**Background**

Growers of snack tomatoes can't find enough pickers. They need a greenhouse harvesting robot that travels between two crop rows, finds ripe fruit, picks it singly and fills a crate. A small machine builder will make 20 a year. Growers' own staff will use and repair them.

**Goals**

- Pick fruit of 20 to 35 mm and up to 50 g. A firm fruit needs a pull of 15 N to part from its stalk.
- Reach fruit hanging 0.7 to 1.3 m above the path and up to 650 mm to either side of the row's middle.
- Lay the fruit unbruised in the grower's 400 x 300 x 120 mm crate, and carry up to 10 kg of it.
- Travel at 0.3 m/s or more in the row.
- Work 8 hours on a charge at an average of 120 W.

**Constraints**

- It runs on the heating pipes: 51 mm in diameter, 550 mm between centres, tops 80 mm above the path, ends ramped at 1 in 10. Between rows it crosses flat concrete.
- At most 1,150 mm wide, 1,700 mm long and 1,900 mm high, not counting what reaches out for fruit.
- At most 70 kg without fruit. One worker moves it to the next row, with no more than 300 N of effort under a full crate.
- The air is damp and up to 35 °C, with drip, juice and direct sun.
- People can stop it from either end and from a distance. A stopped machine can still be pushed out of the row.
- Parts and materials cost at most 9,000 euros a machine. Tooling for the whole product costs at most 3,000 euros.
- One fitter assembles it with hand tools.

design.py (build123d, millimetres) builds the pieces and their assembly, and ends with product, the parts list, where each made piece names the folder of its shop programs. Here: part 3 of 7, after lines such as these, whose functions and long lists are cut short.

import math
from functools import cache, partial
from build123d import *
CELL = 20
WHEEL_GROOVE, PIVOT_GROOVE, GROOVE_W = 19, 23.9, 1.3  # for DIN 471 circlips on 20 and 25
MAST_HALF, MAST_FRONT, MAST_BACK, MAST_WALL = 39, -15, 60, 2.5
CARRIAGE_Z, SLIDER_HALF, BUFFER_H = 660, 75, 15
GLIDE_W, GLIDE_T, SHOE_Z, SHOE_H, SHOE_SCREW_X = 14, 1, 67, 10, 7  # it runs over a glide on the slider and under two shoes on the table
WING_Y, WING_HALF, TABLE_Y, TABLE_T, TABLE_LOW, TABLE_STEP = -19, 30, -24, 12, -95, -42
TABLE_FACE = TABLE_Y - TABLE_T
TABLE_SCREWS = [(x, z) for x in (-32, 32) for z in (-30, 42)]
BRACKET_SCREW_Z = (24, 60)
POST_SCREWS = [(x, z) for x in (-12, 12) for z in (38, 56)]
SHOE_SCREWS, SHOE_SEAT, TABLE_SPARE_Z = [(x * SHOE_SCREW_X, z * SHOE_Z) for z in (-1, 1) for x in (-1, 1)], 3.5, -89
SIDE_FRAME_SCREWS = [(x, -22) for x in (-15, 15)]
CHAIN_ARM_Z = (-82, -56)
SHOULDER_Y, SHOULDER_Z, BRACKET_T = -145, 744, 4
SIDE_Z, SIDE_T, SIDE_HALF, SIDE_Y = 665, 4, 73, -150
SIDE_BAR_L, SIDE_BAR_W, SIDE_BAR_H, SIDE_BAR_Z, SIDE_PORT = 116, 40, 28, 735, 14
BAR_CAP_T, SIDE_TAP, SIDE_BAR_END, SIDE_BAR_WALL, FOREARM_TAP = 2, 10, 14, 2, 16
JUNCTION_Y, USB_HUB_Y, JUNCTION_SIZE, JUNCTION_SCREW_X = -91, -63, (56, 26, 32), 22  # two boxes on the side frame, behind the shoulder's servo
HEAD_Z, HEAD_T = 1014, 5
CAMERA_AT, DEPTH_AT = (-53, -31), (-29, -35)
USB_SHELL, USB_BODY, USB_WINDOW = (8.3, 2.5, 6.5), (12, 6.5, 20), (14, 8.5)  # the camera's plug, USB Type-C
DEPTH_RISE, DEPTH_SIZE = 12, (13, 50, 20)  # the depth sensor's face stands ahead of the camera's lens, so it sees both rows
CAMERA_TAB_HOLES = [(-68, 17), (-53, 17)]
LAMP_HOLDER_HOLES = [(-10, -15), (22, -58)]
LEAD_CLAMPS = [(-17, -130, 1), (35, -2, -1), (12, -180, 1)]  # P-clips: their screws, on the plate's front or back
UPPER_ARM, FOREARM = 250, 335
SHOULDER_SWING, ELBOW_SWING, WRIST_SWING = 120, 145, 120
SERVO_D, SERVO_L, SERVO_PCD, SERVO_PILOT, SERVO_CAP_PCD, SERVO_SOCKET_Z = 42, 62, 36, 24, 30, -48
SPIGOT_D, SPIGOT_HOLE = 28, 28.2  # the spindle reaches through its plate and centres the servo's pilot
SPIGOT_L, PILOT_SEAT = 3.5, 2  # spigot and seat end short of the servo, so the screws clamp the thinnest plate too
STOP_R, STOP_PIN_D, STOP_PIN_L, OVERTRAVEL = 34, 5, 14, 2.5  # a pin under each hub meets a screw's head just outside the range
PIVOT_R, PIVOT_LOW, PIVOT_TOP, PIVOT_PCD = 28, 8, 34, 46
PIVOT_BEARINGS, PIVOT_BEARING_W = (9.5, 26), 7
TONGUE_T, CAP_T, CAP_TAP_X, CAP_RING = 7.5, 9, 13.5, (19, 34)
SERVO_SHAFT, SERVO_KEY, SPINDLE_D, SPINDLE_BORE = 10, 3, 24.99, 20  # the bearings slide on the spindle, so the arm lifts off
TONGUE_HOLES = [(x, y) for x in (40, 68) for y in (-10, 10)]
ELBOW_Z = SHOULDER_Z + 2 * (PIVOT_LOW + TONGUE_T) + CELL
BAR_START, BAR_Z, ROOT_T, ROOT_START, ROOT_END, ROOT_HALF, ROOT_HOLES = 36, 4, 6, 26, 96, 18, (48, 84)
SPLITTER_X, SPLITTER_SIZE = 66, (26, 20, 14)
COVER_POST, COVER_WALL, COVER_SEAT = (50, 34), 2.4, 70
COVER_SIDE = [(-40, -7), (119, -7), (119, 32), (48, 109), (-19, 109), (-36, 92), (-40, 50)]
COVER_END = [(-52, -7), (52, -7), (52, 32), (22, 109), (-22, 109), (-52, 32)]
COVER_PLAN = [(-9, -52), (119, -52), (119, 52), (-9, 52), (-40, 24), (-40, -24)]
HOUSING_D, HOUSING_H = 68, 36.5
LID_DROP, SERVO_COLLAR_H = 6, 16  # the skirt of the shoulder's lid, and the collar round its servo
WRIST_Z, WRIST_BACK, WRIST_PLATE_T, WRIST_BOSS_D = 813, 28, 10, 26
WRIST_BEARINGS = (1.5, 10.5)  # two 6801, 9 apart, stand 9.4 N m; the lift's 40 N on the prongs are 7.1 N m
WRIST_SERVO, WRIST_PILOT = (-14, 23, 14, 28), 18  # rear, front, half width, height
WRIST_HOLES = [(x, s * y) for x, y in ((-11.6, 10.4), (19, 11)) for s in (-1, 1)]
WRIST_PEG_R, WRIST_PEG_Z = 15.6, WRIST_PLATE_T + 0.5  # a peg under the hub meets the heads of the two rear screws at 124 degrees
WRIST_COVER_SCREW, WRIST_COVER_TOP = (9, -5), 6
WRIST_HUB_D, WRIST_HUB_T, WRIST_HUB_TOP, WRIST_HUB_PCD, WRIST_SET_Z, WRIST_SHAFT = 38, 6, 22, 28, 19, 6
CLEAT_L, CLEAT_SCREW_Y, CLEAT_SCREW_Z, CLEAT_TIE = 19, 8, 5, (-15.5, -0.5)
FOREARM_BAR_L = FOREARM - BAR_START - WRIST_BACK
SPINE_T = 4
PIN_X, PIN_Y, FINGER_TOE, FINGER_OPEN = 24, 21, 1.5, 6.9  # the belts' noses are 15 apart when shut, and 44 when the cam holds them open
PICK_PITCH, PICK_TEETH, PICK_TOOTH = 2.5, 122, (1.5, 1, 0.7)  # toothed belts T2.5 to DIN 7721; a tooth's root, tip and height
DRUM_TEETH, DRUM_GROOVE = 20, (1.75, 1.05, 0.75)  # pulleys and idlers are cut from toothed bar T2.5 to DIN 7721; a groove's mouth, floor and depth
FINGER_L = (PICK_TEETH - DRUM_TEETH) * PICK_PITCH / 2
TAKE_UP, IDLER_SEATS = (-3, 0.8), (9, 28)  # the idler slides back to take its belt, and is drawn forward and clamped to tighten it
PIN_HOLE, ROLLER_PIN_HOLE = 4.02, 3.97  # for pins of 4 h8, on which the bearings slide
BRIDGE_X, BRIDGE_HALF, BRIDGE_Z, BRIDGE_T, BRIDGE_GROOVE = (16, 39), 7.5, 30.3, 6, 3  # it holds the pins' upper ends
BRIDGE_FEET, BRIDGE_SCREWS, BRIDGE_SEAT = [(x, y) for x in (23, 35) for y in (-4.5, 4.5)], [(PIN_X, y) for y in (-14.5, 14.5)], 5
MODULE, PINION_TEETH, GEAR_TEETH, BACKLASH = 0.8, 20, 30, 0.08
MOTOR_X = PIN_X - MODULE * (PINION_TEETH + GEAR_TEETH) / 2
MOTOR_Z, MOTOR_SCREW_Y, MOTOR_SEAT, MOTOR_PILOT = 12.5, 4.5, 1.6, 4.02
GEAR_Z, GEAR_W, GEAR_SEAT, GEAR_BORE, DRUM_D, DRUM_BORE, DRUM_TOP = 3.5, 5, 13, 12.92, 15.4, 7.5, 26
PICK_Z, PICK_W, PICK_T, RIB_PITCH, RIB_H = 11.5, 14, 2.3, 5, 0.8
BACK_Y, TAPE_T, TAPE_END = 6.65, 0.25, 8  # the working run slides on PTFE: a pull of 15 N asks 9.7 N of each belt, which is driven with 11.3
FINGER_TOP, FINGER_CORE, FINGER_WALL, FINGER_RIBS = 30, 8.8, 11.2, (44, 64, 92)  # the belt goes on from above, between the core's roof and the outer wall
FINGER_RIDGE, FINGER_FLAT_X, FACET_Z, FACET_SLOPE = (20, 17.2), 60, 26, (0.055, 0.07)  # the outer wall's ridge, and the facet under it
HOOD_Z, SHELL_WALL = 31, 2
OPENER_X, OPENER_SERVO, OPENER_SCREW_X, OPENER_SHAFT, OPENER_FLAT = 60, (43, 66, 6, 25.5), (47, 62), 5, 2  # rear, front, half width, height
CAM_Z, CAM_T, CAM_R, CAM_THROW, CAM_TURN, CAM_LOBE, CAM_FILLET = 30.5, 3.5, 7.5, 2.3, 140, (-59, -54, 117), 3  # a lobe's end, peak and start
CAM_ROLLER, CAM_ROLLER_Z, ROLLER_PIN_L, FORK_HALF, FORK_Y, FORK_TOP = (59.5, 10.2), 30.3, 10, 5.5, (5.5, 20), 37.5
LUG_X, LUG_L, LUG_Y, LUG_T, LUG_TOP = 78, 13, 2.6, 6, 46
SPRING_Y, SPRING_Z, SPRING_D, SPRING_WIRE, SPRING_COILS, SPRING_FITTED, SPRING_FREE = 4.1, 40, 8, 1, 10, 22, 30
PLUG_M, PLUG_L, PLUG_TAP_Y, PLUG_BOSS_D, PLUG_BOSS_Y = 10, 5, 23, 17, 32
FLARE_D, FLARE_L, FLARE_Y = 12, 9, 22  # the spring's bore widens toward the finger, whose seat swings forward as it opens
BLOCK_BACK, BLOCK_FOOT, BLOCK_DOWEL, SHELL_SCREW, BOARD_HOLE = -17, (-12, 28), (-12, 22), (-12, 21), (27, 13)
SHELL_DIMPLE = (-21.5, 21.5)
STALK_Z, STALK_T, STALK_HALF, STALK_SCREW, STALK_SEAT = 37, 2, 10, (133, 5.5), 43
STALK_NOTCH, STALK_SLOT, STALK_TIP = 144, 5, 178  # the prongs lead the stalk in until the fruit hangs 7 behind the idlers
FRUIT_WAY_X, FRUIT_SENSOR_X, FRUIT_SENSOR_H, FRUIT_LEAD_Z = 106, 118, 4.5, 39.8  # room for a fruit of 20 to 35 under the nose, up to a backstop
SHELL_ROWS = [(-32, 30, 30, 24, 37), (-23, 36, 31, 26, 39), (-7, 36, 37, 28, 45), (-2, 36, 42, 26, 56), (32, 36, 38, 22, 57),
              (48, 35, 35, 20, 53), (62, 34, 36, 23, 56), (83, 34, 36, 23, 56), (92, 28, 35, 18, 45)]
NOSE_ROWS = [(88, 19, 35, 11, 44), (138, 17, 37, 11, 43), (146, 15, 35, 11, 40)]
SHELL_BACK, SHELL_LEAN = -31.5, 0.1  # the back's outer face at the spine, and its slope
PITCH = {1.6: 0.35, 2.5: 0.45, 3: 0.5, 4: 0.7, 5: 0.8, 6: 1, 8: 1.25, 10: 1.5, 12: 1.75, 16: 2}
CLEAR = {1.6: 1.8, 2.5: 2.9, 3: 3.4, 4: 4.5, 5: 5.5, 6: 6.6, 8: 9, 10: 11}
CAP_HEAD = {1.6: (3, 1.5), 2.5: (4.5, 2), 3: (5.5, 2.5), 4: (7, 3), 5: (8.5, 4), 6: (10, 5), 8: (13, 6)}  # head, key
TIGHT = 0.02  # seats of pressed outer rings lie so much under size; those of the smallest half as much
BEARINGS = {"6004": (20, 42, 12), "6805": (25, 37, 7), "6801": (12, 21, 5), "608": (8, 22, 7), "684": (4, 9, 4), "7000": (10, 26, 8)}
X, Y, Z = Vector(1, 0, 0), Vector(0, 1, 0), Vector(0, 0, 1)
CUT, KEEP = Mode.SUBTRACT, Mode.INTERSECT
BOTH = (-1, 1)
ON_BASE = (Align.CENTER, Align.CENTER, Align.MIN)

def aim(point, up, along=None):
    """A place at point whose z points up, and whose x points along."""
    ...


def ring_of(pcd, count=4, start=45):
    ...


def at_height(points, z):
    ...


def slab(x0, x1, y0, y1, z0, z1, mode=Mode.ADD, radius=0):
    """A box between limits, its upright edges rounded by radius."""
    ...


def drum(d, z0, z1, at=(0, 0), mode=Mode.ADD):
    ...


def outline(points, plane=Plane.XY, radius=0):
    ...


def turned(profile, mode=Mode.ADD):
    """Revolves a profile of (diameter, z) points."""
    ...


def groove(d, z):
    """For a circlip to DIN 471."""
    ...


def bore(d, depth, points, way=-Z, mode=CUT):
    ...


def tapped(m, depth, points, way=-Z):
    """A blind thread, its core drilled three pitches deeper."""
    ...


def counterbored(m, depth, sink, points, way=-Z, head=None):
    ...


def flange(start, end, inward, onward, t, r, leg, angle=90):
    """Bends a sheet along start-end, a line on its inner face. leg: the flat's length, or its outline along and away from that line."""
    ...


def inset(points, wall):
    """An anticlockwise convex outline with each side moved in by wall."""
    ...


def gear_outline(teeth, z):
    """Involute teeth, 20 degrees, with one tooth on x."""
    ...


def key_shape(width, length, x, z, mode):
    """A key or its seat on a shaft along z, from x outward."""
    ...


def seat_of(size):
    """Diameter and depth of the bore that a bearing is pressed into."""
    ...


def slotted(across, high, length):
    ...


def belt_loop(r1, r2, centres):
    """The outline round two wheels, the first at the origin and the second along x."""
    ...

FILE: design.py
# ======== Carriage

@cache
def make_table():
    with BuildPart() as table:  # its back lies on z = 0, y up the mast
        slab(-MAST_HALF, MAST_HALF, TABLE_LOW, SLIDER_HALF, 0, TABLE_T)
        slab(-MAST_HALF, MAST_HALF, TABLE_LOW, TABLE_STEP, 8, TABLE_T, CUT)
        counterbored(5, TABLE_T, 6, at_height(TABLE_SCREWS, TABLE_T))
        bore(5, TABLE_T, at_height(POST_SCREWS + SIDE_FRAME_SCREWS, TABLE_T))
        counterbored(3, TABLE_T, TABLE_T - SHOE_SEAT, at_height(SHOE_SCREWS, TABLE_T))
        bore(CLEAR[3], TABLE_T, [(s * SHOE_SCREW_X, TABLE_SPARE_Z, TABLE_T) for s in BOTH])  # spare holes
        for s in BOTH:
            tapped(5, 13, [(s * MAST_HALF, z, TABLE_T / 2) for z in BRACKET_SCREW_Z], -X * s)
        tapped(4, 9, [(-MAST_HALF, z, 4) for z in CHAIN_ARM_Z], X)
    return table.part


def stop_screws(middle, swing):
    """Where two M4 heads stand that a hub's pin meets, when it swings either way from the angle middle."""
    angle = swing + OVERTRAVEL + 2 * math.degrees(math.asin((STOP_PIN_D + CAP_HEAD[4][0]) / (4 * STOP_R)))
    return [ring_of(2 * STOP_R, 1, middle + s * angle)[0] for s in BOTH]


SHOULDER_STOPS, ELBOW_STOPS = stop_screws(-90, SHOULDER_SWING), stop_screws(180, ELBOW_SWING)
JUNCTION_SCREWS = [(s * JUNCTION_SCREW_X, 0) for s in BOTH]


@cache
def make_shoulder_bracket():
    t, r, back, front = BRACKET_T, 5, TABLE_Y - SHOULDER_Y, -36
    with BuildPart() as bracket:  # origin on the shoulder's axis, on its top face
        slab(r - MAST_HALF, MAST_HALF - r, front, back, -t, 0)
        slab(-25, 25, back - 19, back + 5, -t, 0, CUT, 2)  # strip and sensor plate pass here
        for s in BOTH:
            flange((s * (MAST_HALF - r), front, -t), (s * (MAST_HALF - r), back, -t), -Z, X * s, t, r, [(0, 0), (back - front, 0), (back - front, 62), (back - front - 50, 62), (0, 20)])
            bore(CLEAR[5], t, [(s * MAST_HALF, back - TABLE_T / 2, CARRIAGE_Z + z - SHOULDER_Z) for z in BRACKET_SCREW_Z], X * s)
        slab(-21, 21, JUNCTION_Y - SHOULDER_Y - 7, USB_HUB_Y - SHOULDER_Y + 5, -t, 0, CUT, 5)  # for the leads
        bore(SPIGOT_HOLE, t, [(0, 0, 0)])
        bore(4, t, at_height(SHOULDER_STOPS, 0))
        bore(CLEAR[3], t, at_height(ring_of(SERVO_PCD), 0))
    return bracket.part

@cache
def make_side_frame():
    t, back, rise = SIDE_T, TABLE_FACE - SIDE_Y, SIDE_BAR_Z - SIDE_Z
    w = SIDE_HALF - 2 * t
    with BuildPart() as frame:  # origin under its middle
        slab(-w, w, -24, 24, 0, t)
        extrude(outline([(-w + 8, 24), (w - 8, 24), (32, 60), (32, back - 2 * t), (-32, back - 2 * t), (-32, 60)]), t, dir=Z)
        flange((-32, back - 2 * t, 0), (32, back - 2 * t, 0), -Z, Y, t, t, 36)
        bore(CLEAR[5], t, [(x, back, CARRIAGE_Z + z - SIDE_Z) for x, z in SIDE_FRAME_SCREWS], -Y)
        for s in BOTH:
            flange((s * w, -24, t), (s * w, 24, t), Z, X * s, t, t, rise + SIDE_BAR_H / 2 - 2 * t)
            bore(CLEAR[4], t, [(s * SIDE_HALF, y * SIDE_PORT, rise) for y in BOTH], -X * s)
        bore(8, t, [(SIDE_HALF, 0, rise)], -X)  # for the work lamp's lead
        for y in (JUNCTION_Y - SIDE_Y, USB_HUB_Y - SIDE_Y):  # each box has a socket between its screws
            bore(16, t, [(0, y, t)])
            bore(CLEAR[3], t, [(x, y, t) for x, _ in JUNCTION_SCREWS])
    return frame.part


SIDE_PORTS = [(s * SIDE_PORT, 0) for s in BOTH]


@cache
def make_side_bar():
    w, h, wall = SIDE_BAR_W / 2, SIDE_BAR_H / 2, SIDE_BAR_WALL
    pocket = [(wall - w, SIDE_BAR_END), (w - wall, SIDE_BAR_END), (w - wall, SIDE_BAR_L - SIDE_BAR_END), (wall - w, SIDE_BAR_L - SIDE_BAR_END)]
    with BuildPart() as bar:
        slab(-w, w, -h, h, 0, SIDE_BAR_L)
        extrude(outline(pocket, Plane.XZ.offset(h), 7.5), SIDE_BAR_H - wall, dir=Y, mode=CUT)  # open below
        for z, way in ((0, Z), (SIDE_BAR_L, -Z)):
            tapped(4, SIDE_TAP, at_height(SIDE_PORTS, z), way)
            bore(11, SIDE_BAR_END, [(0, 0, z)], way)  # for the lamp's lead
    return bar.part


@cache
def make_junction_box():
    w, d, h = JUNCTION_SIZE
    with BuildPart() as box:  # the USB hub has the same case
        slab(-w / 2, w / 2, -d / 2, d / 2, 0, h, radius=3)
        bore(12, 6, [(0, 0, 0)], mode=Mode.ADD)  # sockets
        bore(9, 4, [(x, 0, h) for x in (-14, 0, 14)], Z, Mode.ADD)
        bore(3, 7, at_height(JUNCTION_SCREWS, 0), Z)
    return box.part


@cache
def make_side_bar_cap():
    with BuildPart() as cap:
        slab(-SIDE_BAR_W / 2, SIDE_BAR_W / 2, -SIDE_BAR_H / 2, SIDE_BAR_H / 2, 0, BAR_CAP_T, radius=1.5)
        bore(CLEAR[4], BAR_CAP_T, at_height(SIDE_PORTS, BAR_CAP_T))
    return cap.part


@cache
def make_work_lamp():
    with BuildPart() as lamp:
        slab(-SIDE_BAR_W / 2, SIDE_BAR_W / 2, -SIDE_BAR_H / 2 + 1, SIDE_BAR_H / 2 - 1, 0, 2, radius=3)
        turned([(0, 2), (19, 2), (19, 10), (14, 13), (0, 13)])
        bore(CLEAR[4], 2, at_height(SIDE_PORTS, 2))
    return lamp.part


DEPTH_SCREWS, DEPTH_TAP = [(0, s * 16) for s in BOTH], 9
DEPTH_HOLES = [(DEPTH_AT[0] + x, DEPTH_AT[1] + y) for x, y in DEPTH_SCREWS]
CAMERA_HOLES = [(CAMERA_AT[0], CAMERA_AT[1] + s * 8) for s in BOTH]


@cache
def make_sensor_plate():
    foot = CARRIAGE_Z + 28 - HEAD_Z
    with BuildPart() as plate:  # its back lies on z = 0, y up the mast
        extrude(outline([(-22, foot), (22, foot), (22, -92), (40, -74), (40, 28), (-5, 28), (-8, 33), (-38, 33), (-41, 29), (-81, 29), (-81, 0), (-37, 0), (-37, -62), (-22, -77)], radius=2.5), HEAD_T, dir=Z)
        bore(CLEAR[5], HEAD_T, [(x, CARRIAGE_Z + z - HEAD_Z, HEAD_T) for x, z in POST_SCREWS])
        bore(CLEAR[3], HEAD_T, at_height(CAMERA_TAB_HOLES + LAMP_HOLDER_HOLES + DEPTH_HOLES, HEAD_T))
        bore(4, HEAD_T, [(x, y, HEAD_T) for x, y, _ in LEAD_CLAMPS])
        bore(6, HEAD_T, [(-24, 22, HEAD_T)])  # a spare hole
    return plate.part


@cache
def make_camera_holder():
    with BuildPart() as holder:
        slab(-76, -43, -57, 26, -10, 0, radius=3)
        extrude(outline([(-76, -54), (-68, -54), (-68, -15), (-43, -15), (-43, -4), (-76, -4)], radius=1.5), 30, dir=Z)
        bore(2.4, 10, at_height(CAMERA_TAB_HOLES, 0))
        bore(CLEAR[3], 10, at_height(CAMERA_HOLES, 0))
        (x, y), (w, h) = CAMERA_AT, USB_WINDOW
        slab(x - w / 2, x + w / 2, y - h / 2, y + h / 2, -10, 0, CUT, 2)  # the plug's body goes in up to the camera
    return holder.part


def usb_shell(mode, tight=0):
    width, height, length = USB_SHELL
    with BuildSketch() as shell:
        SlotOverall(width - tight, height - tight)
    extrude(shell.sketch, length, dir=Z, mode=mode)


@cache
def make_camera():
    with BuildPart() as camera:
        slab(-13, 13, -13, 13, 0, 22, radius=3)
        turned([(0, 22), (22, 22), (22, 36), (18, 36), (16, 33), (0, 34)])
        bore(3, 6.5, [(x - CAMERA_AT[0], y - CAMERA_AT[1], 0) for x, y in CAMERA_HOLES], Z)
        usb_shell(CUT, TIGHT)  # the socket's springs grip the plug
    return camera.part


@cache
def make_camera_plug():
    width, height, length = USB_BODY
    with BuildPart() as plug:
        slab(-width / 2, width / 2, -height / 2, height / 2, -length, 0, radius=2.5)
        usb_shell(Mode.ADD)
    return plug.part


@cache
def make_depth_sensor():
    w, length, t = DEPTH_SIZE
    with BuildPart() as sensor:
        slab(-w / 2, w / 2, -length / 2, length / 2, 0, t, radius=4)
        bore(8, 1, [(0, y, t) for y in (-17, 0, 17)])
        bore(3, DEPTH_TAP, at_height(DEPTH_SCREWS, 0), Z)
    return sensor.part


@cache
def make_depth_riser():
    w, length, _ = DEPTH_SIZE
    with BuildPart() as riser:
        slab(-w / 2, w / 2, -length / 2, length / 2, 0, DEPTH_RISE, radius=4)
        bore(CLEAR[3], DEPTH_RISE, at_height(DEPTH_SCREWS, DEPTH_RISE))
    return riser.part


@cache
def make_lamp_holder():
    with BuildPart() as holder:
        slab(-19, 14, -23, -7, 0, 20, radius=3)
        extrude(outline([(6, -71), (37, -71), (37, -32), (20, -32), (20, -20), (6, -20)], radius=2), 11, dir=Z)
        bore(2.4, 9.5, at_height(LAMP_HOLDER_HOLES, 0), Z)
    return holder.part


@cache
def make_lamp_bar():
    with BuildPart() as bar:
        slab(-5, 5, -18, 18, 0, 5, radius=2)
        bore(5, 1.5, [(0, y, 5) for y in (-13, -4.5, 4.5, 13)], Z, Mode.ADD)
    return bar.part


# ======== Shoulder and elbow

SERVO_BOLTS, CAP_BOLTS, CAP_SCREWS = ring_of(SERVO_PCD), ring_of(PIVOT_PCD), [(0, s * CAP_TAP_X) for s in BOTH]
SPINDLE_FLANGE, SPINDLE_SINK = 6.5, 3.5
CLIP_Z = PIVOT_BEARINGS[1] + PIVOT_BEARING_W
CAP_TOP = PIVOT_TOP + CAP_T
CAP_KEYWAY = 6.4  # DIN 6885, 3 wide on a shaft of 10


@cache
def make_pivot_servo():
    with BuildPart() as servo:  # gear, motor, encoders and driver; its face lies on z = 0
        turned([(10.1, 1.9), (SERVO_PILOT - 0.02, 1.9), (SERVO_PILOT - 0.02, 0), (SERVO_D, 0), (SERVO_D, -22), (SERVO_D - 2, -22), (SERVO_D - 2, -36), (SERVO_D, -36), (SERVO_D, -SERVO_L), (0, -SERVO_L), (0, -18), (10.1, -18)])
        bore(3, 7, at_height(SERVO_BOLTS, 0))
        bore(3, 7, at_height(ring_of(SERVO_CAP_PCD, 2, 0), -SERVO_L), Z)
        bore(9, 7, [(0, SERVO_D / 2 - 2, SERVO_SOCKET_Z)], Y, Mode.ADD)  # socket
    return servo.part


@cache
def make_pivot_servo_shaft():
    top = BRACKET_T + CAP_TOP - 0.2
    with BuildPart() as shaft:
        turned([(0, -17.9), (SERVO_SHAFT, -17.9), (SERVO_SHAFT, top - 0.5), (SERVO_SHAFT - 1, top), (0, top)])
        key_shape(SERVO_KEY, 16, 3.2, top - 8.5, Mode.ADD)
    return shaft.part


@cache
def make_spindle():
    seat, top, end = PIVOT_BEARINGS[0], CLIP_Z + 3.5, -SPIGOT_L
    with BuildPart() as spindle:
        turned([(SPINDLE_BORE, end + PILOT_SEAT), (SERVO_PILOT, end + PILOT_SEAT), (SERVO_PILOT, end + 0.3), (SERVO_PILOT + 0.6, end), (SPIGOT_D - 0.6, end), (SPIGOT_D, end + 0.3), (SPIGOT_D, 0), (46, 0), (46, SPINDLE_FLANGE - 0.5), (45, SPINDLE_FLANGE),
                (28.4, SPINDLE_FLANGE), (28.4, seat), (SPINDLE_D, seat), (SPINDLE_D, top - 0.6), (SPINDLE_D - 1, top), (SPINDLE_BORE, top)])
        groove(PIVOT_GROOVE, CLIP_Z)
        counterbored(3, SPINDLE_FLANGE, SPINDLE_SINK, at_height(SERVO_BOLTS, SPINDLE_FLANGE), head=6)
    return spindle.part


@cache
def make_pivot_hub():
    seat, _ = seat_of("6805")
    with BuildPart() as hub:
        drum(2 * PIVOT_R, PIVOT_LOW, PIVOT_TOP)
        slab(0, PIVOT_R, -PIVOT_R, PIVOT_R, PIVOT_LOW, PIVOT_TOP)
        extrude(outline([(PIVOT_R, -PIVOT_R), (PIVOT_R + 16, -CELL), (80, -CELL), (80, CELL), (PIVOT_R + 16, CELL), (PIVOT_R, PIVOT_R)], Plane.XY.offset(PIVOT_LOW)), TONGUE_T, dir=Z)
        fillet([e for e in hub.edges().filter_by(Axis.Z) if abs(e.center().X - PIVOT_R - 16) < 0.1], 10)
        turned([(0, PIVOT_LOW), (34, PIVOT_LOW), (34, PIVOT_BEARINGS[0]), (seat, PIVOT_BEARINGS[0]), (seat, PIVOT_TOP - 0.4), (seat + 0.8, PIVOT_TOP), (0, PIVOT_TOP)], CUT)
        tapped(4, 9, at_height(CAP_BOLTS, PIVOT_TOP))
        bore(STOP_PIN_D - TIGHT, TONGUE_T, [(STOP_R, 0, PIVOT_LOW)], Z)
        bore(CLEAR[5], TONGUE_T, at_height(TONGUE_HOLES, PIVOT_LOW), Z)
        with Locations(*at_height(TONGUE_HOLES, PIVOT_LOW)):
            Cone(5.6, CLEAR[5] / 2, 5.6 - CLEAR[5] / 2, align=ON_BASE, mode=CUT)  # ISO 10642 head
    return hub.part


SPACER_L = PIVOT_BEARINGS[1] - PIVOT_BEARINGS[0] - PIVOT_BEARING_W


@cache
def make_bearing_spacer():
    with BuildPart() as spacer:
        turned([(33.5, 0), (36.9, 0), (36.9, SPACER_L), (33.5, SPACER_L)])
    return spacer.part


@cache
def make_inner_spacer():
    with BuildPart() as spacer:  # carries the arm's weight from one inner ring to the other
        turned([(25.2, 0), (28.4, 0), (28.4, SPACER_L), (25.2, SPACER_L)])
    return spacer.part


CAP_RECESS, CAP_BOSS, CAP_SET_Z, CAP_SET_SINK = PIVOT_TOP + 3.2, PIVOT_TOP - 9, CAP_TOP - 3, 13


@cache
def make_drive_cap():
    boss, rim = CAP_RING
    with BuildPart() as cap:  # its rim has play in the hub, so it finds its place on the servo's shaft before it is screwed down
        turned([(SERVO_SHAFT + 0.6, CAP_BOSS), (boss - 1, CAP_BOSS), (boss, CAP_BOSS + 0.5), (boss, CAP_RECESS), (rim, CAP_RECESS), (rim, CLIP_Z), (36.6, CLIP_Z), (36.6, PIVOT_TOP), (2 * PIVOT_R, PIVOT_TOP),
                (2 * PIVOT_R, CAP_TOP - 0.5), (2 * PIVOT_R - 1, CAP_TOP), (SERVO_SHAFT, CAP_TOP), (SERVO_SHAFT, CAP_BOSS + 0.3)])
        slab(0, CAP_KEYWAY, -SERVO_KEY / 2, SERVO_KEY / 2, CAP_BOSS, CAP_TOP, CUT)
        counterbored(4, CAP_T, 4.5, at_height(CAP_BOLTS, CAP_TOP), head=7.5)
        bore(3, CAP_TOP - CAP_RECESS, at_height(CAP_SCREWS, CAP_TOP))
        bore(3, PIVOT_R - 5, [(PIVOT_R, 0, CAP_SET_Z)], -X)  # a set screw bears on the key
        bore(CLEAR[3], CAP_SET_SINK, [(PIVOT_R, 0, CAP_SET_Z)], -X)
    return cap.part


@cache
def make_upper_arm_bar():
    with BuildPart() as bar:
        slotted(2, 1, UPPER_ARM - 2 * PIVOT_R)
    return bar.part


@cache
def make_servo_cap():
    with BuildPart() as cap:
        turned([(0, 0), (SERVO_D + 1, 0), (SERVO_D + 5, 2), (SERVO_D + 5, 24), (SERVO_D + 0.6, 24), (SERVO_D + 0.6, COVER_WALL), (0, COVER_WALL)])
        bore(CLEAR[3], COVER_WALL, at_height(ring_of(SERVO_CAP_PCD, 2, 0), COVER_WALL))
        slab(-5, 5, 15, 30, 8, 24, CUT)  # for the plug
    return cap.part


@cache
def make_servo_collar():
    with BuildPart() as collar:  # sheds the drip from the joint of servo and bracket
        turned([(SERVO_D + 0.6, 0), (SERVO_D + 5, 0), (SERVO_D + 5, SERVO_COLLAR_H - 1), (SERVO_D + 3, SERVO_COLLAR_H), (SERVO_D + 0.6, SERVO_COLLAR_H)])
    return collar.part


@cache
def make_shoulder_lid():
    inner = 2 * PIVOT_R + 0.6
    outer, height = inner + 2 * COVER_WALL, COVER_WALL + LID_DROP
    with BuildPart() as lid:  # shuts the drive cap's holes, keyway and counterbores against drip and spray
        turned([(0, 0), (outer - 3, 0), (outer, 1.5), (outer, height), (inner, height), (inner, COVER_WALL), (0, COVER_WALL)])
        bore(CLEAR[3], COVER_WALL, at_height(CAP_SCREWS, COVER_WALL))
    return lid.part


@cache
def make_elbow_housing():
    d, inner = HOUSING_D, HOUSING_D - 2 * COVER_WALL
    with BuildPart() as housing:
        with BuildSketch(Plane.XZ) as section:
            Polygon((0, 0), (d / 2 - 6, 0), (d / 2, 7), (d / 2, HOUSING_H), (inner / 2, HOUSING_H), (inner / 2, 8), (inner / 2 - 2.5, COVER_WALL), (0, COVER_WALL), align=None)
            fillet([v for v in section.vertices() if abs(v.Y - 7) < 0.1], 12)
        revolve(axis=Axis.Z)
        slab(6, d, -PIVOT_R - 1, PIVOT_R + 1, COVER_WALL + CAP_T - 2, HOUSING_H, CUT)  # the upper arm leaves here
        slab(15, d, -d, d, COVER_WALL + CAP_T - 2, HOUSING_H, CUT)
        bore(CLEAR[3], COVER_WALL, at_height(CAP_SCREWS, COVER_WALL))
    return housing.part


COVER_POSTS = [(COVER_POST[0], s * COVER_POST[1]) for s in BOTH]
BAR_TOP = BAR_Z + CELL / 2
COVER_LEAD = (8, 0, COVER_SIDE[3][1])


@cache
def make_forearm_root():
    x, y = COVER_POST
    with BuildPart() as root:
        drum(52, 0, ROOT_T)
        extrude(outline([(0, -26), (x - 8, -y - 7), (x + 8, -y - 7), (x + 8, y + 7), (x - 8, y + 7), (0, 26)]), ROOT_T, dir=Z)
        slab(ROOT_START, ROOT_END, -ROOT_HALF, ROOT_HALF, 0, BAR_TOP + ROOT_T, radius=2)
        fillet([e for e in root.edges().filter_by(Axis.Z) if abs(e.center().X - x - 8) < 0.1 and abs(e.center().Y) < ROOT_HALF + 1], 6)
        slab(BAR_START - 4, 110, -CELL / 2 - 0.05, CELL / 2 + 0.05, -1, BAR_TOP, CUT, 3.5)
        drum(SERVO_D + 1, BRACKET_T, ROOT_T, mode=CUT)
        bore(SPIGOT_HOLE, BRACKET_T, [(0, 0, BRACKET_T)])
        tapped(4, 8, at_height(ELBOW_STOPS, 0), Z)
        bore(CLEAR[3], BRACKET_T, at_height(SERVO_BOLTS, BRACKET_T))
        bore(CLEAR[5], ROOT_T, [(x, 0, BAR_TOP + ROOT_T) for x in ROOT_HOLES])
        bore(4, ROOT_T, at_height(COVER_POSTS, ROOT_T))
    return root.part


@cache
def make_splitter():
    length, width, height = SPLITTER_SIZE
    with BuildPart() as splitter:
        slab(-length / 2, length / 2, -width / 2, width / 2, 0, height, radius=2)
    return splitter.part


@cache
def make_forearm_bar():
    with BuildPart() as bar:
        slotted(1, 1, FOREARM_BAR_L)
        bore(5, FOREARM_TAP, [(0, 0, FOREARM_BAR_L)])
    return bar.part


def cover_form(wall):
    """The elbow cover's outside, or the room in it: what its three views have in common."""
    views = [[(u, -20 if wall and v < 0 else v) for u, v in inset(view, wall)] for view in (COVER_SIDE, COVER_END)]
    with BuildPart() as form:
        extrude(outline(views[0], Plane.XZ), 60, both=True)
        extrude(outline(views[1], Plane.YZ), 130, both=True, mode=KEEP)
        extrude(outline(inset(COVER_PLAN, wall)), 130, both=True, mode=KEEP)
        if not wall:
            fillet([e for e in form.edges() if e.center().Z > -6], 2)
    return form.part


@cache
def make_elbow_cover():
    outside = cover_form(0)
    with BuildPart() as posts:
        bore(12, 100, at_height(COVER_POSTS, ROOT_T), Z, Mode.ADD)
        for x, y in COVER_POSTS:
            slab(x - 1.2, x + 1.2, y, 2 * y, ROOT_T, 100)
    with BuildPart() as cover:
        add(outside)
        add(cover_form(COVER_WALL) - posts.part, mode=CUT)
        bore(CLEAR[4], COVER_SEAT, at_height(COVER_POSTS, ROOT_T), Z)
        bore(9, 40, at_height(COVER_POSTS, COVER_SEAT), Z)
        bore(12, 10, [COVER_LEAD])  # passes the lead's plug
        slab(110, 125, -CELL / 2 - 1, CELL / 2 + 7, -10, BAR_TOP + 1, CUT)  # the forearm and its lead leave here
    return cover.part


# ======== Wrist

BAR_MID = ELBOW_Z + BAR_Z - WRIST_Z
WRIST_LEG, WRIST_BORE = 10, WRIST_SHAFT + 0.02
WRIST_SPACER_Z, WRIST_BOSS_TOP = (z + BEARINGS["6801"][2] for z in WRIST_BEARINGS)
WRIST_SPACER_L, WRIST_TAP = WRIST_BEARINGS[1] - WRIST_SPACER_Z, 7


@cache
def make_wrist_bracket():
    seat, floor, top = seat_of("6801")[0], WRIST_BEARINGS[0], WRIST_BOSS_TOP
    with BuildPart() as bracket:
        slab(-WRIST_BACK, WRIST_SERVO[1] + 1, -16, 16, 0, WRIST_PLATE_T)
        slab(-WRIST_BACK, WRIST_LEG - WRIST_BACK, -16, 16, -30, 0)
        drum(WRIST_BOSS_D, WRIST_PLATE_T, top)
        turned([(0, 0), (WRIST_PILOT, 0), (WRIST_PILOT, floor), (seat, floor), (seat, top - 0.3), (seat + 0.6, top), (0, top)], CUT)
        bore(CLEAR[2.5], WRIST_PLATE_T, at_height(WRIST_HOLES, WRIST_PLATE_T))
        counterbored(5, WRIST_LEG, 5.5, [(WRIST_LEG - WRIST_BACK, 0, BAR_MID)], -X)
        tapped(3, 7, [(-WRIST_BACK, s * CLEAT_SCREW_Y, CLEAT_SCREW_Z) for s in BOTH], X)
    return bracket.part


@cache
def make_wrist_spacer():
    with BuildPart() as spacer:  # between the outer rings
        turned([(18.4, 0), (20.9, 0), (20.9, WRIST_SPACER_L), (18.4, WRIST_SPACER_L)])
    return spacer.part


@cache
def make_wrist_cleat():
    low = BAR_MID + CELL / 2
    with BuildPart() as cleat:
        slab(-CLEAT_L, 0, -12, 12, low, low + 14, radius=1.5)
        counterbored(5, 14, 6.5, [(-CLEAT_L / 2, 0, low + 14)])
        bore(CLEAR[3], CLEAT_L, [(0, s * CLEAT_SCREW_Y, CLEAT_SCREW_Z) for s in BOTH], -X)
        bore(3, 24, [(CLEAT_TIE[0], -12, CLEAT_TIE[1])], Y)  # for a cable tie
    return cleat.part


@cache
def make_wrist_servo():
    rear, front, half, height = WRIST_SERVO
    with BuildPart() as servo:
        slab(rear, front, -half, half, -height, 0, radius=2)
        turned([(0, 0), (WRIST_PILOT - 0.02, 0), (WRIST_PILOT - 0.02, 1), (WRIST_PILOT - 0.6, 1.3), (0, 1.3)])  # pilot
        bore(6.1, 12, [(0, 0, 2)])
        bore(2.5, WRIST_TAP, at_height(WRIST_HOLES, 0))
        for s in BOTH:
            bore(2.5, 5, [(WRIST_COVER_SCREW[0], s * half, WRIST_COVER_SCREW[1])], -Y * s)
    return servo.part


@cache
def make_wrist_servo_shaft():
    with BuildPart() as shaft:
        drum(WRIST_SHAFT, -9.9, WRIST_HUB_TOP - 0.5)
        slab(-3, 3, 2.5, 4, 12, WRIST_HUB_TOP, CUT)
    return shaft.part


@cache
def make_wrist_hub():
    d, low, flange_z = WRIST_HUB_D, WRIST_BEARINGS[0] + 0.3, WRIST_HUB_TOP - WRIST_HUB_T
    with BuildPart() as hub:  # it slides over the shaft and through both bearings
        turned([(WRIST_BORE, low), (11.4, low), (11.98, low + 0.3), (11.98, WRIST_BOSS_TOP), (14.6, WRIST_BOSS_TOP), (14.6, flange_z), (d - 1, flange_z), (d, flange_z + 0.5), (d, WRIST_HUB_TOP), (WRIST_BORE, WRIST_HUB_TOP)])
        bore(3 - TIGHT, WRIST_HUB_T, [(WRIST_PEG_R, 0, WRIST_HUB_TOP)])
        bore(3, WRIST_HUB_T, at_height(ring_of(WRIST_HUB_PCD), WRIST_HUB_TOP))
        bore(4, d / 2, [(0, d / 2, WRIST_SET_Z)], -Y)
    return hub.part


@cache
def make_wrist_housing():
    _, front, half, height = WRIST_SERVO
    low, top = -height - 3, WRIST_COVER_TOP
    with BuildPart() as housing:
        slab(-30, front + 4, -19, 19, low, top, radius=4)
        chamfer(housing.edges().group_by(Axis.Z)[0], 2)
        slab(-31, front + 1.4, -16.4, 16.4, -height - 0.5, top, CUT)
        extrude(outline([(-31, top + 1), (-17.5, top + 1), (-17.5, 2), (-6, low), (-6, low - 1), (-31, low - 1)], Plane.XZ), 20, both=True, mode=CUT)
        for s in BOTH:
            x, z = WRIST_COVER_SCREW
            slab(x - 4, x + 4, s * (half + 0.1), s * 17, -height - 1, -0.5)
            counterbored(2.5, 5, 1.5, [(x, s * 19, z)], -Y * s, 5)
    return housing.part


# ======== Gripper

PINS = [(PIN_X, s * PIN_Y) for s in BOTH]
MOTORS = [(MOTOR_X, s * PIN_Y) for s in BOTH]
BLOCK_FEET, BLOCK_DOWELS, STALK_SCREWS = ([(x, s * y) for s in BOTH] for x, y in (BLOCK_FOOT, BLOCK_DOWEL, STALK_SCREW))
BLOCK_DOWEL_HOLE = (2.02, 6)
OPENER_SCREWS = [(x, 0) for x in OPENER_SCREW_X]


@cache
def make_gripper_spine():
    half = [(-21, 33), (4, 33), (12, PIN_Y + 7), (PIN_X + 7, PIN_Y + 7), (PIN_X + 7, PIN_Y - 9), (BRIDGE_X[1] + 2, BRIDGE_HALF + 0.5), (OPENER_SERVO[1] + 2, 7)]
    with BuildPart() as spine:
        extrude(outline(half + [(x, -y) for x, y in half[::-1]], radius=3), SPINE_T, dir=-Z)
        bore(PIN_HOLE, SPINE_T, at_height(PINS, 0))
        bore(2 - TIGHT, SPINE_T, at_height(BLOCK_DOWELS, 0))
        bore(CLEAR[3], SPINE_T, at_height(ring_of(WRIST_HUB_PCD) + BLOCK_FEET + BRIDGE_FEET, 0))
        bore(CLEAR[2.5], SPINE_T, at_height(OPENER_SCREWS, 0))
    return spine.part


BRIDGE_TOP, BRIDGE_TAP = BRIDGE_Z + BRIDGE_T, 8


@cache
def make_pin_bridge():
    rear, front = BRIDGE_X
    half = [(BRIDGE_HALF, 0), (BRIDGE_HALF, BRIDGE_Z), (PIN_Y + 6, BRIDGE_Z), (PIN_Y + 6, BRIDGE_TOP)]
    with BuildPart() as bridge:  # a post between the belts, with a bar over both fingers
        with BuildSketch(Plane.YZ.offset(rear)) as section:
            Polygon(*half, *[(-y, z) for y, z in half[::-1]], align=None)
            fillet([v for v in section.vertices() if abs(v.X) < PIN_Y and v.Y > 0], 5.5)
        extrude(amount=front - rear)
        slab(rear, front, -BRIDGE_GROOVE / 2, BRIDGE_GROOVE / 2, 0, BRIDGE_GROOVE, CUT)  # for the opener's lead
        tapped(3, BRIDGE_TAP, at_height(BRIDGE_FEET, 0), Z)
        bore(PIN_HOLE, BRIDGE_T, at_height(PINS, BRIDGE_TOP))
        bore(3, BRIDGE_T, at_height(BRIDGE_SCREWS, BRIDGE_TOP))
    return bridge.part


@cache
def make_motor_block():
    with BuildPart() as block:  # dowels and reamed seats for the motors' bosses set the gears' centres
        slab(BLOCK_BACK, 9, -33, 33, MOTOR_Z - 2, MOTOR_Z)
        for s in BOTH:
            slab(BLOCK_BACK, -7.2, s * 19, s * 33.9, 0, 26)
            bore(2.4, 10, [(BLOCK_FOOT[0], s * BLOCK_FOOT[1], 0)], Z)
            bore(2.4, 9, [(SHELL_SCREW[0], s * 33.9, SHELL_SCREW[1])], -Y * s)
            bore(1.8, 6, [(BLOCK_BACK, s * BOARD_HOLE[0], BOARD_HOLE[1])], X)
        bore(MOTOR_PILOT, 2, at_height(MOTORS, MOTOR_Z))
        bore(*BLOCK_DOWEL_HOLE, at_height(BLOCK_DOWELS, 0), Z)
        drum(5, MOTOR_Z - 2, MOTOR_Z, (-6, 0), CUT)  # for the opener's lead
        screws = [(x, y + s * MOTOR_SCREW_Y) for x, y in MOTORS for s in BOTH]
        bore(1.9, 2, at_height(screws, MOTOR_Z))
        bore(3.4, 2, at_height(screws, MOTOR_Z - MOTOR_SEAT))
    return block.part


@cache
def make_belt_motor():
    with BuildPart() as motor:  # N20; its face lies on z = 0
        drum(12, -24, -9)
        slab(-6, 6, -5, 5, -24, 0, KEEP)
        for z0, z1 in ((-1.5, 0), (-9, -8), (-27, -26)):  # gear plates and encoder board
            slab(-6, 6, -5, 5, z0, z1)
        for s in BOTH:
            drum(2, -8.5, -0.5, (4.9 * s, -3.9 * s))
            slab(3.8 * s, 4.2 * s, -0.9, 0.9, -27, -24)  # terminals
        drum(5.8, -8.2, -5, (-1.8, -1.8))
        drum(5, -25, -24)
        drum(1, -30, -26)
        drum(7.6, -32, -29)  # encoder magnet
        drum(4, 0, 0.8)
        drum(3.06, -2, 2, mode=CUT)
        bore(1.6, 2, [(s * MOTOR_SCREW_Y, 0, 0) for s in BOTH])
    return motor.part


@cache
def make_belt_motor_shaft():
    with BuildPart() as shaft:
        drum(3, -4.5, 10)
        slab(-1.5, 1.5, 1, 4, 1, 11, CUT)
        with BuildSketch(Plane.XY.offset(-4.5)):  # the last gear
            Circle(3.3)
            with PolarLocations(3.5, 22):
                Rectangle(0.9, 0.5)
        extrude(amount=2.8)
    return shaft.part


PINION_BORE, PINION_FLAT = 3.04, 1.02  # for the motor's shaft of 3 with its flat


@cache
def make_pinion():
    with BuildPart() as pinion:
        extrude(gear_outline(PINION_TEETH, 0), GEAR_W, dir=Z)
        with BuildSketch() as hole:
            Circle(PINION_BORE / 2)
            split(bisect_by=Plane.YZ.offset(PINION_FLAT), keep=Keep.BOTTOM)
        extrude(hole.sketch, GEAR_W, dir=Z, mode=CUT)
    return pinion.part


def bearing_seats(z0, z1):
    seat, w = BEARINGS["684"][1] - TIGHT / 2, BEARINGS["684"][2]
    turned([(0, z0), (seat, z0), (seat, z0 + w), (DRUM_BORE, z0 + w), (DRUM_BORE, z1 - w), (seat, z1 - w), (seat, z1), (0, z1)], CUT)


DRUM_Z = GEAR_Z + GEAR_W


@cache
def toothed_bar():
    mouth, floor, depth = DRUM_GROOVE
    with BuildSketch() as section:
        Circle(DRUM_D / 2)
        with PolarLocations(DRUM_D / 2, DRUM_TEETH, 180 / DRUM_TEETH):
            Polygon((-depth, -floor / 2), (0, -mouth / 2), (0, mouth / 2), (-depth, floor / 2), align=None, mode=CUT)
    return section.sketch


@cache
def make_belt_pulley():
    with BuildPart() as pulley:
        extrude(toothed_bar().moved(Pos(0, 0, DRUM_Z)), DRUM_TOP - DRUM_Z, dir=Z)
        turned([(0, GEAR_Z), (GEAR_SEAT - 0.8, GEAR_Z), (GEAR_SEAT, GEAR_Z + 0.4), (GEAR_SEAT, DRUM_Z), (0, DRUM_Z)])  # knurled for its gear
        bearing_seats(GEAR_Z, DRUM_TOP)
    return pulley.part


@cache
def make_pulley_gear():
    with BuildPart() as gear:
        extrude(gear_outline(GEAR_TEETH, 0), GEAR_W, dir=Z)
        drum(GEAR_BORE, 0, GEAR_W, mode=CUT)
    return gear.part


PULLEY_SPACER_L, IDLER_SPACER_L = (width - 2 * BEARINGS["684"][2] for width in (DRUM_TOP - GEAR_Z, PICK_W))
SPACER_BORE, SPACER_END = 4.2, 5.6


@cache
def pin_spacer(length):
    belly = DRUM_BORE - 0.3
    with BuildPart() as spacer:  # its belly keeps it in line for the pin
        turned([(SPACER_BORE, 0), (SPACER_END, 0), (SPACER_END, 1), (belly, 1), (belly, length - 1), (SPACER_END, length - 1), (SPACER_END, length), (SPACER_BORE, length)])
    return spacer.part


@cache
def make_pulley_spacer():
    return pin_spacer(PULLEY_SPACER_L)


@cache
def make_idler_spacer():
    return pin_spacer(IDLER_SPACER_L)


@cache
def make_belt_idler():
    with BuildPart() as idler:
        extrude(toothed_bar(), PICK_W, dir=Z)
        bearing_seats(0, PICK_W)
    return idler.part

@cache
def make_picking_belt():
    inner, (root, tip, height) = DRUM_D / 2, PICK_TOOTH
    r = inner + PICK_T
    grooves = [Pos(x, s * r) for s in BOTH for x in range(3, int(FINGER_L), RIB_PITCH)]
    grooves += [Pos(x, 0) * Rot(0, 0, s * a) * Pos(0, r) for x, s in ((0, 1), (FINGER_L, -1)) for a in range(15, 180, 30)]
    teeth = [Pos(PICK_PITCH * (k + 0.5), s * inner) * Rot(0, 0, 90 + 90 * s) for s in BOTH for k in range(2, round(FINGER_L / PICK_PITCH) - 2)]
    with BuildPart() as belt:  # soft ribs bite on wet skin
        with BuildSketch():
            add(belt_loop(r, r, FINGER_L))
            add(belt_loop(inner, inner, FINGER_L), mode=CUT)
            with Locations(*grooves):
                Rectangle(RIB_PITCH / 2, 2 * RIB_H, mode=CUT)
            with Locations(*teeth):  # those in the wheels' grooves are left out
                Polygon((-root / 2, 0), (root / 2, 0), (tip / 2, height), (-tip / 2, height), align=None)
        extrude(amount=PICK_W)
    return belt.part


@cache
def make_glide_tape():
    with BuildPart() as tape:
        slab(TAPE_END, FINGER_L - TAPE_END, -TAPE_T / 2, TAPE_T / 2, 0, PICK_W)
    return tape.part


@cache
def make_opener_servo():
    rear, front, half, height = OPENER_SERVO
    with BuildPart() as servo:  # origin under its shaft
        slab(rear - OPENER_X, front - OPENER_X, -half, half, 0, height, radius=1)
        bore(OPENER_SHAFT + 0.1, 6, [(0, 0, height)])
        bore(2.5, 5, [(x - OPENER_X, y, 0) for x, y in OPENER_SCREWS], Z)
    return servo.part


@cache
def make_opener_servo_shaft():
    with BuildPart() as shaft:
        drum(OPENER_SHAFT, OPENER_SERVO[3] - 5.9, CAM_Z + CAM_T)
        slab(OPENER_FLAT, OPENER_SHAFT, -OPENER_SHAFT, OPENER_SHAFT, CAM_Z, CAM_Z + CAM_T, CUT)
    return shaft.part


CAM_BORE, CAM_FLAT = OPENER_SHAFT + 0.04, OPENER_FLAT + 0.02


@cache
def make_opener_cam():
    centre = (X * CAM_THROW).rotate(Axis.Z, CAM_LOBE[1])
    end, middle, start = (centre + (X * CAM_R).rotate(Axis.Z, a) for a in (CAM_LOBE[0], 0, CAM_LOBE[2]))
    with BuildPart() as cam:
        with BuildSketch() as lobes:
            with BuildLine():
                for s in BOTH:
                    ThreePointArc(start * s, middle * s, end * s)
                    Line(end * s, start * -s)
            make_face()
            fillet(lobes.vertices().sort_by_distance((0, 0))[:2], CAM_FILLET)
            fillet(lobes.vertices().sort_by_distance((0, 0))[-2:], 0.5)
        extrude(amount=CAM_T)
        with BuildSketch() as hole:
            Circle(CAM_BORE / 2)
            split(bisect_by=Plane.YZ.offset(CAM_FLAT), keep=Keep.BOTTOM)
        extrude(hole.sketch, CAM_T, dir=Z, mode=CUT)
    return cam.part


LUG = [(LUG_X - LUG_L / 2, LUG_Y), (LUG_X + LUG_L / 2, LUG_Y), (LUG_X + LUG_L / 2, LUG_Y + LUG_T), (LUG_X - LUG_L / 2, LUG_Y + LUG_T)]


def about_pin(points, angle):
    """Points of the gripper as seen from the far finger's pin, turned about it."""
    return [(v.X, v.Y) for v in (Vector(x - PIN_X, y - PIN_Y).rotate(Axis.Z, angle) for x, y in points)]


ROLLER_AT, ROLLER_PIN_DEPTH = about_pin([CAM_ROLLER], FINGER_TOE)[0], FORK_TOP - DRUM_TOP - 0.5


def take_up(d, z0, z1, mode=Mode.ADD):
    """A slot, or a boss, along the way that the idler slides."""
    with BuildSketch(Plane.XY.offset(z0)) as slot:
        with Locations((FINGER_L + sum(TAKE_UP) / 2, 0)):
            SlotCenterToCenter(TAKE_UP[1] - TAKE_UP[0], d)
    extrude(slot.sketch, z1 - z0, dir=Z, mode=mode)


@cache
def make_far_finger():
    tip, floor, roof, side = FINGER_L + 9.5, PICK_Z - 0.5, DRUM_TOP + 0.5, FINGER_WALL + 2
    gear, (ridge_x, ridge_y) = MODULE * (GEAR_TEETH + 2) + 0.8, FINGER_RIDGE
    ledge = [(OPENER_X - 12, 14), (OPENER_X - 8, FORK_Y[0]), (LUG[0][0], FORK_Y[0]), LUG[0], LUG[1], (LUG[1][0] + 6, 14)]
    facet = [(x, ridge_y - FACET_SLOPE[0] * (x - ridge_x) - FACET_SLOPE[1] * (FACET_Z - z), z) for x, z in ((0, -6), (FINGER_FLAT_X, -6), (FINGER_FLAT_X, FINGER_TOP), (0, FINGER_TOP))]
    fork = lambda y: [(CAM_ROLLER[0] + x * FORK_HALF, v) for x, v in ((-1, y), (1, y), (1, FORK_Y[1]), (-1, FORK_Y[1]))]
    raised = lambda points, z0, z1: extrude(outline(about_pin(points, FINGER_TOE), Plane.XY.offset(z0)), z1 - z0, dir=Z)
    roller_top = CAM_ROLLER_Z + BEARINGS["684"][2]
    with BuildPart() as finger:  # origin on its pin, x along the belt, y outward
        extrude(outline([(-10.5, -5), (44, -5), (56, 2), (74, 6), (tip, 8), (tip, FINGER_TOP - 1), (FINGER_FLAT_X, FINGER_TOP), (-10.5, FINGER_TOP)], Plane.XZ), 20, both=True)
        with BuildSketch() as plan:
            Polygon((-10.5, -FINGER_CORE), (FINGER_L + 3, -FINGER_CORE), (tip, 4), (tip, side), (FINGER_FLAT_X, side), FINGER_RIDGE, (-10.5, side + 2), align=None)
            fillet([v for v in plan.vertices() if v.X > FINGER_L], 2)
        extrude(amount=40, both=True, mode=KEEP)
        extrude(Face(Wire.make_polygon(facet)), 8, dir=Y, mode=CUT)
        extrude(outline([(10, -6), (18, -6), (18, 2.5)], Plane.YZ.offset(-11)), tip, dir=X, mode=CUT)  # the belly is bevelled
        slab(-11, tip, -10, FINGER_WALL, floor, FINGER_TOP, CUT)  # room for the belt
        drum(gear, GEAR_Z - 0.5, floor, mode=CUT)  # and for the gear
        slab(-11, 0, -10, gear / 2, GEAR_Z - 0.5, floor, CUT)
        slab(-11, 9, -10, 9, -6, 0.3, CUT)  # the spine reaches in below
        slab(6, FINGER_L - 6, -BACK_Y, 2.5 - BACK_Y, floor, roof)  # backs the belt's working run
        for x0, x1 in [(6, 16), (FINGER_L - 15, FINGER_L - 9)] + [(x - 1, x + 1) for x in FINGER_RIBS]:
            slab(x0, x1, -BACK_Y, BACK_Y, floor, roof)
        drum(DRUM_D + 0.6, floor, roof, mode=CUT)  # a cradle holds the pulley in line for its pin
        take_up(DRUM_D + 0.6, floor, roof, CUT)
        extrude(belt_loop(DRUM_D / 2, DRUM_D / 2, FINGER_L - 2).moved(Pos(0, 0, roof)), FINGER_TOP - roof, dir=Z)  # the roof keeps the belt's teeth down
        drum(SPACER_END, GEAR_Z - 0.5, GEAR_Z - 0.1)
        drum(SPACER_END, DRUM_TOP + 0.1, roof)
        bore(4.25, 40, [(0, 0, FINGER_TOP)])
        take_up(SPACER_END, floor, PICK_Z)
        take_up(SPACER_END, PICK_Z + PICK_W, roof)
        take_up(CLEAR[2.5], 0, FINGER_TOP, CUT)
        take_up(6.6, 0, IDLER_SEATS[0], CUT)
        take_up(6.6, IDLER_SEATS[1], FINGER_TOP, CUT)
        raised(ledge, roof, FINGER_TOP)
        raised(LUG, roof, LUG_TOP)
        bore(SPRING_D + 1, LUG_T, at_height(about_pin([(LUG_X, SPRING_Y)], FINGER_TOE), SPRING_Z), Y.rotate(Axis.Z, FINGER_TOE))  # the spring's seat
        raised(fork(CAM_ROLLER[1] + 5), FINGER_TOP, FORK_TOP)  # a fork for the cam's roller
        raised(fork(FORK_Y[0]), roller_top + 0.4, FORK_TOP)
        drum(SPACER_END, FINGER_TOP, CAM_ROLLER_Z, ROLLER_AT)
        drum(SPACER_END, roller_top + 0.1, FORK_TOP, ROLLER_AT)
        bore(ROLLER_PIN_HOLE, ROLLER_PIN_DEPTH, [(*ROLLER_AT, FORK_TOP)])
    return finger.part


@cache
def make_near_finger():
    with BuildPart() as finger:
        add(mirror(make_far_finger(), Plane.XZ, mode=Mode.PRIVATE))
    return finger.part


def shell_form(rows, low, wall=0):
    """A faceted body along x, through sections with bevelled shoulders."""
    sections = []
    for k, (x, w, shoulder, top_w, top) in enumerate(rows):
        half = [(w, low - 2 * wall), (w, shoulder), (top_w, top)]
        x += wall * ((k == 0) - (k == len(rows) - 1))
        sections.append(Wire.make_polygon([(x, y, z) for y, z in inset(half + [(-y, z) for y, z in half[::-1]], wall)]))
    return Solid.make_loft(sections, ruled=True)


GRIPPER_LEADS = [(-12, 0, 50), (-34, 8, 12)]  # mouths of the holes for the fruit sensor's lead
GRIPPER_ENTRY = aim((SHELL_BACK + 6 * SHELL_LEAN, -8, 6), (1, 0, -SHELL_LEAN), Y)  # the wrist's lead is gripped here


@cache
def make_gripper_shell():
    opened = [(x + PIN_X, y + PIN_Y) for x, y in about_pin(LUG, FINGER_OPEN)]
    ends = (LUG[0][0] - 1, LUG[1][0] + 3)
    pocket = [(x, LUG_Y) for x in ends] + [(x, opened[2][1] + (x - opened[2][0]) * math.tan(math.radians(FINGER_OPEN))) for x in ends[::-1]]
    back = lambda z, wall=0: (SHELL_BACK + wall + z * SHELL_LEAN, z)
    with BuildPart() as ribs:
        slab(9.5, 11.5, -40, 40, MOTOR_Z - 2, 60)  # keeps juice from the motors
        slab(9.5, 11.5, -9, 9, GEAR_Z, MOTOR_Z)
        slab(ends[0] - 2, 96, -40, 40, HOOD_Z, 60)
        bore(10, 30, at_height(BRIDGE_SCREWS, BRIDGE_TOP), Z, Mode.ADD)
        extrude(outline([(-45, -10), back(-10, SHELL_WALL), back(20, SHELL_WALL), (-23.5, 34), (-19, 39), (-19, 45), (-45, 45)], Plane.XZ), 40, both=True)
    with BuildPart() as shell:
        add(shell_form(SHELL_ROWS, -13))
        add(shell_form(SHELL_ROWS, -13, SHELL_WALL) - ribs.part, mode=CUT)
        extrude(outline([(-22, -15), (-22, 0), (11.5, 0), (11.5, HOOD_Z), (96, HOOD_Z), (96, -15)], Plane.XZ), 40, both=True, mode=CUT)
        extrude(outline([back(-15), back(20), (-25.5, 35), (-21, 40), (-33, 45)], Plane.XZ), 40, both=True, mode=CUT)  # the back leans
        add(shell_form(NOSE_ROWS, HOOD_Z))
        slab(FRUIT_WAY_X - 5, FRUIT_WAY_X, -5, 5, PICK_Z, HOOD_Z, radius=1.5)  # backstop
        slab(OPENER_X, ends[0], -7, 7, HOOD_Z, CAM_Z + CAM_T + 1, CUT)  # the cam swings here
        counterbored(3, 30, 30 - BRIDGE_SEAT, at_height(BRIDGE_SCREWS, BRIDGE_TOP + 30))
        for s in BOTH:
            extrude(outline([(x, s * y) for x, y in pocket], Plane.XY.offset(HOOD_Z)), LUG_TOP + 1 - HOOD_Z, dir=Z, mode=CUT)  # its two walls stop the finger
            bore(PLUG_BOSS_D, PLUG_BOSS_Y - PLUG_TAP_Y, [(LUG_X, s * PLUG_BOSS_Y, SPRING_Z)], -Y * s, Mode.ADD)
            bore(PLUG_M - PITCH[PLUG_M], 30, [(LUG_X, s * 40, SPRING_Z)], -Y * s)  # the spring's bore, and the core of its screw's thread
            with Locations(aim((LUG_X, s * FLARE_Y, SPRING_Z), -Y * s)):
                Cone((PLUG_M - PITCH[PLUG_M]) / 2, FLARE_D / 2, FLARE_L, align=ON_BASE, mode=CUT)
            bore(CLEAR[3], 4, [(SHELL_SCREW[0], s * 37, SHELL_SCREW[1])], -Y * s)
            bore(3, 1.8, [(SHELL_DIMPLE[0], s * 37, SHELL_DIMPLE[1])], -Y * s)
        extrude(outline([(-13, HOOD_Z), (13, HOOD_Z), (7, STALK_Z), (-7, STALK_Z)], Plane.YZ.offset(FRUIT_WAY_X)), 50, dir=X, mode=CUT)
        slab(STALK_SCREW[0] - 6.3, 150, -STALK_HALF - 0.3, STALK_HALF + 0.3, HOOD_Z, STALK_Z + STALK_T, CUT)
        slab(STALK_NOTCH - 2, 160, -4, 4, STALK_Z, 50, CUT, 2)  # the stalk stands here
        bore(CLEAR[3], 9, at_height(STALK_SCREWS, STALK_Z), Z)
        with Locations(*at_height(STALK_SCREWS, STALK_SEAT - 1.66)):
            Cone(CLEAR[3] / 2, CLEAR[3] / 2 + 2, 2, align=ON_BASE, mode=CUT)  # ISO 10642 head
        slab(FRUIT_SENSOR_X - 6.3, FRUIT_SENSOR_X + 6.3, -4.3, 4.3, STALK_Z, STALK_Z + FRUIT_SENSOR_H, CUT)
        bore(3.4, FRUIT_SENSOR_X - 5, [(5, 0, FRUIT_LEAD_Z)], X)  # for the sensor's lead
        bore(5, 12, GRIPPER_LEADS, X)
        with Locations(GRIPPER_ENTRY):
            Cylinder(4, 12, mode=CUT)
        for _, y, z in (GRIPPER_LEADS[1], GRIPPER_ENTRY.position):  # open below, so the shell lifts off its leads
            slab(-34, -22, y - 2.2, y + 2.2, -15, z, CUT)
    return shell.part


@cache
def make_finger_spring():
    with BuildPart() as spring:
        turned([(SPRING_D - 2 * SPRING_WIRE, 0), (SPRING_D, 0), (SPRING_D, SPRING_FITTED), (SPRING_D - 2 * SPRING_WIRE, SPRING_FITTED)])
    return spring.part
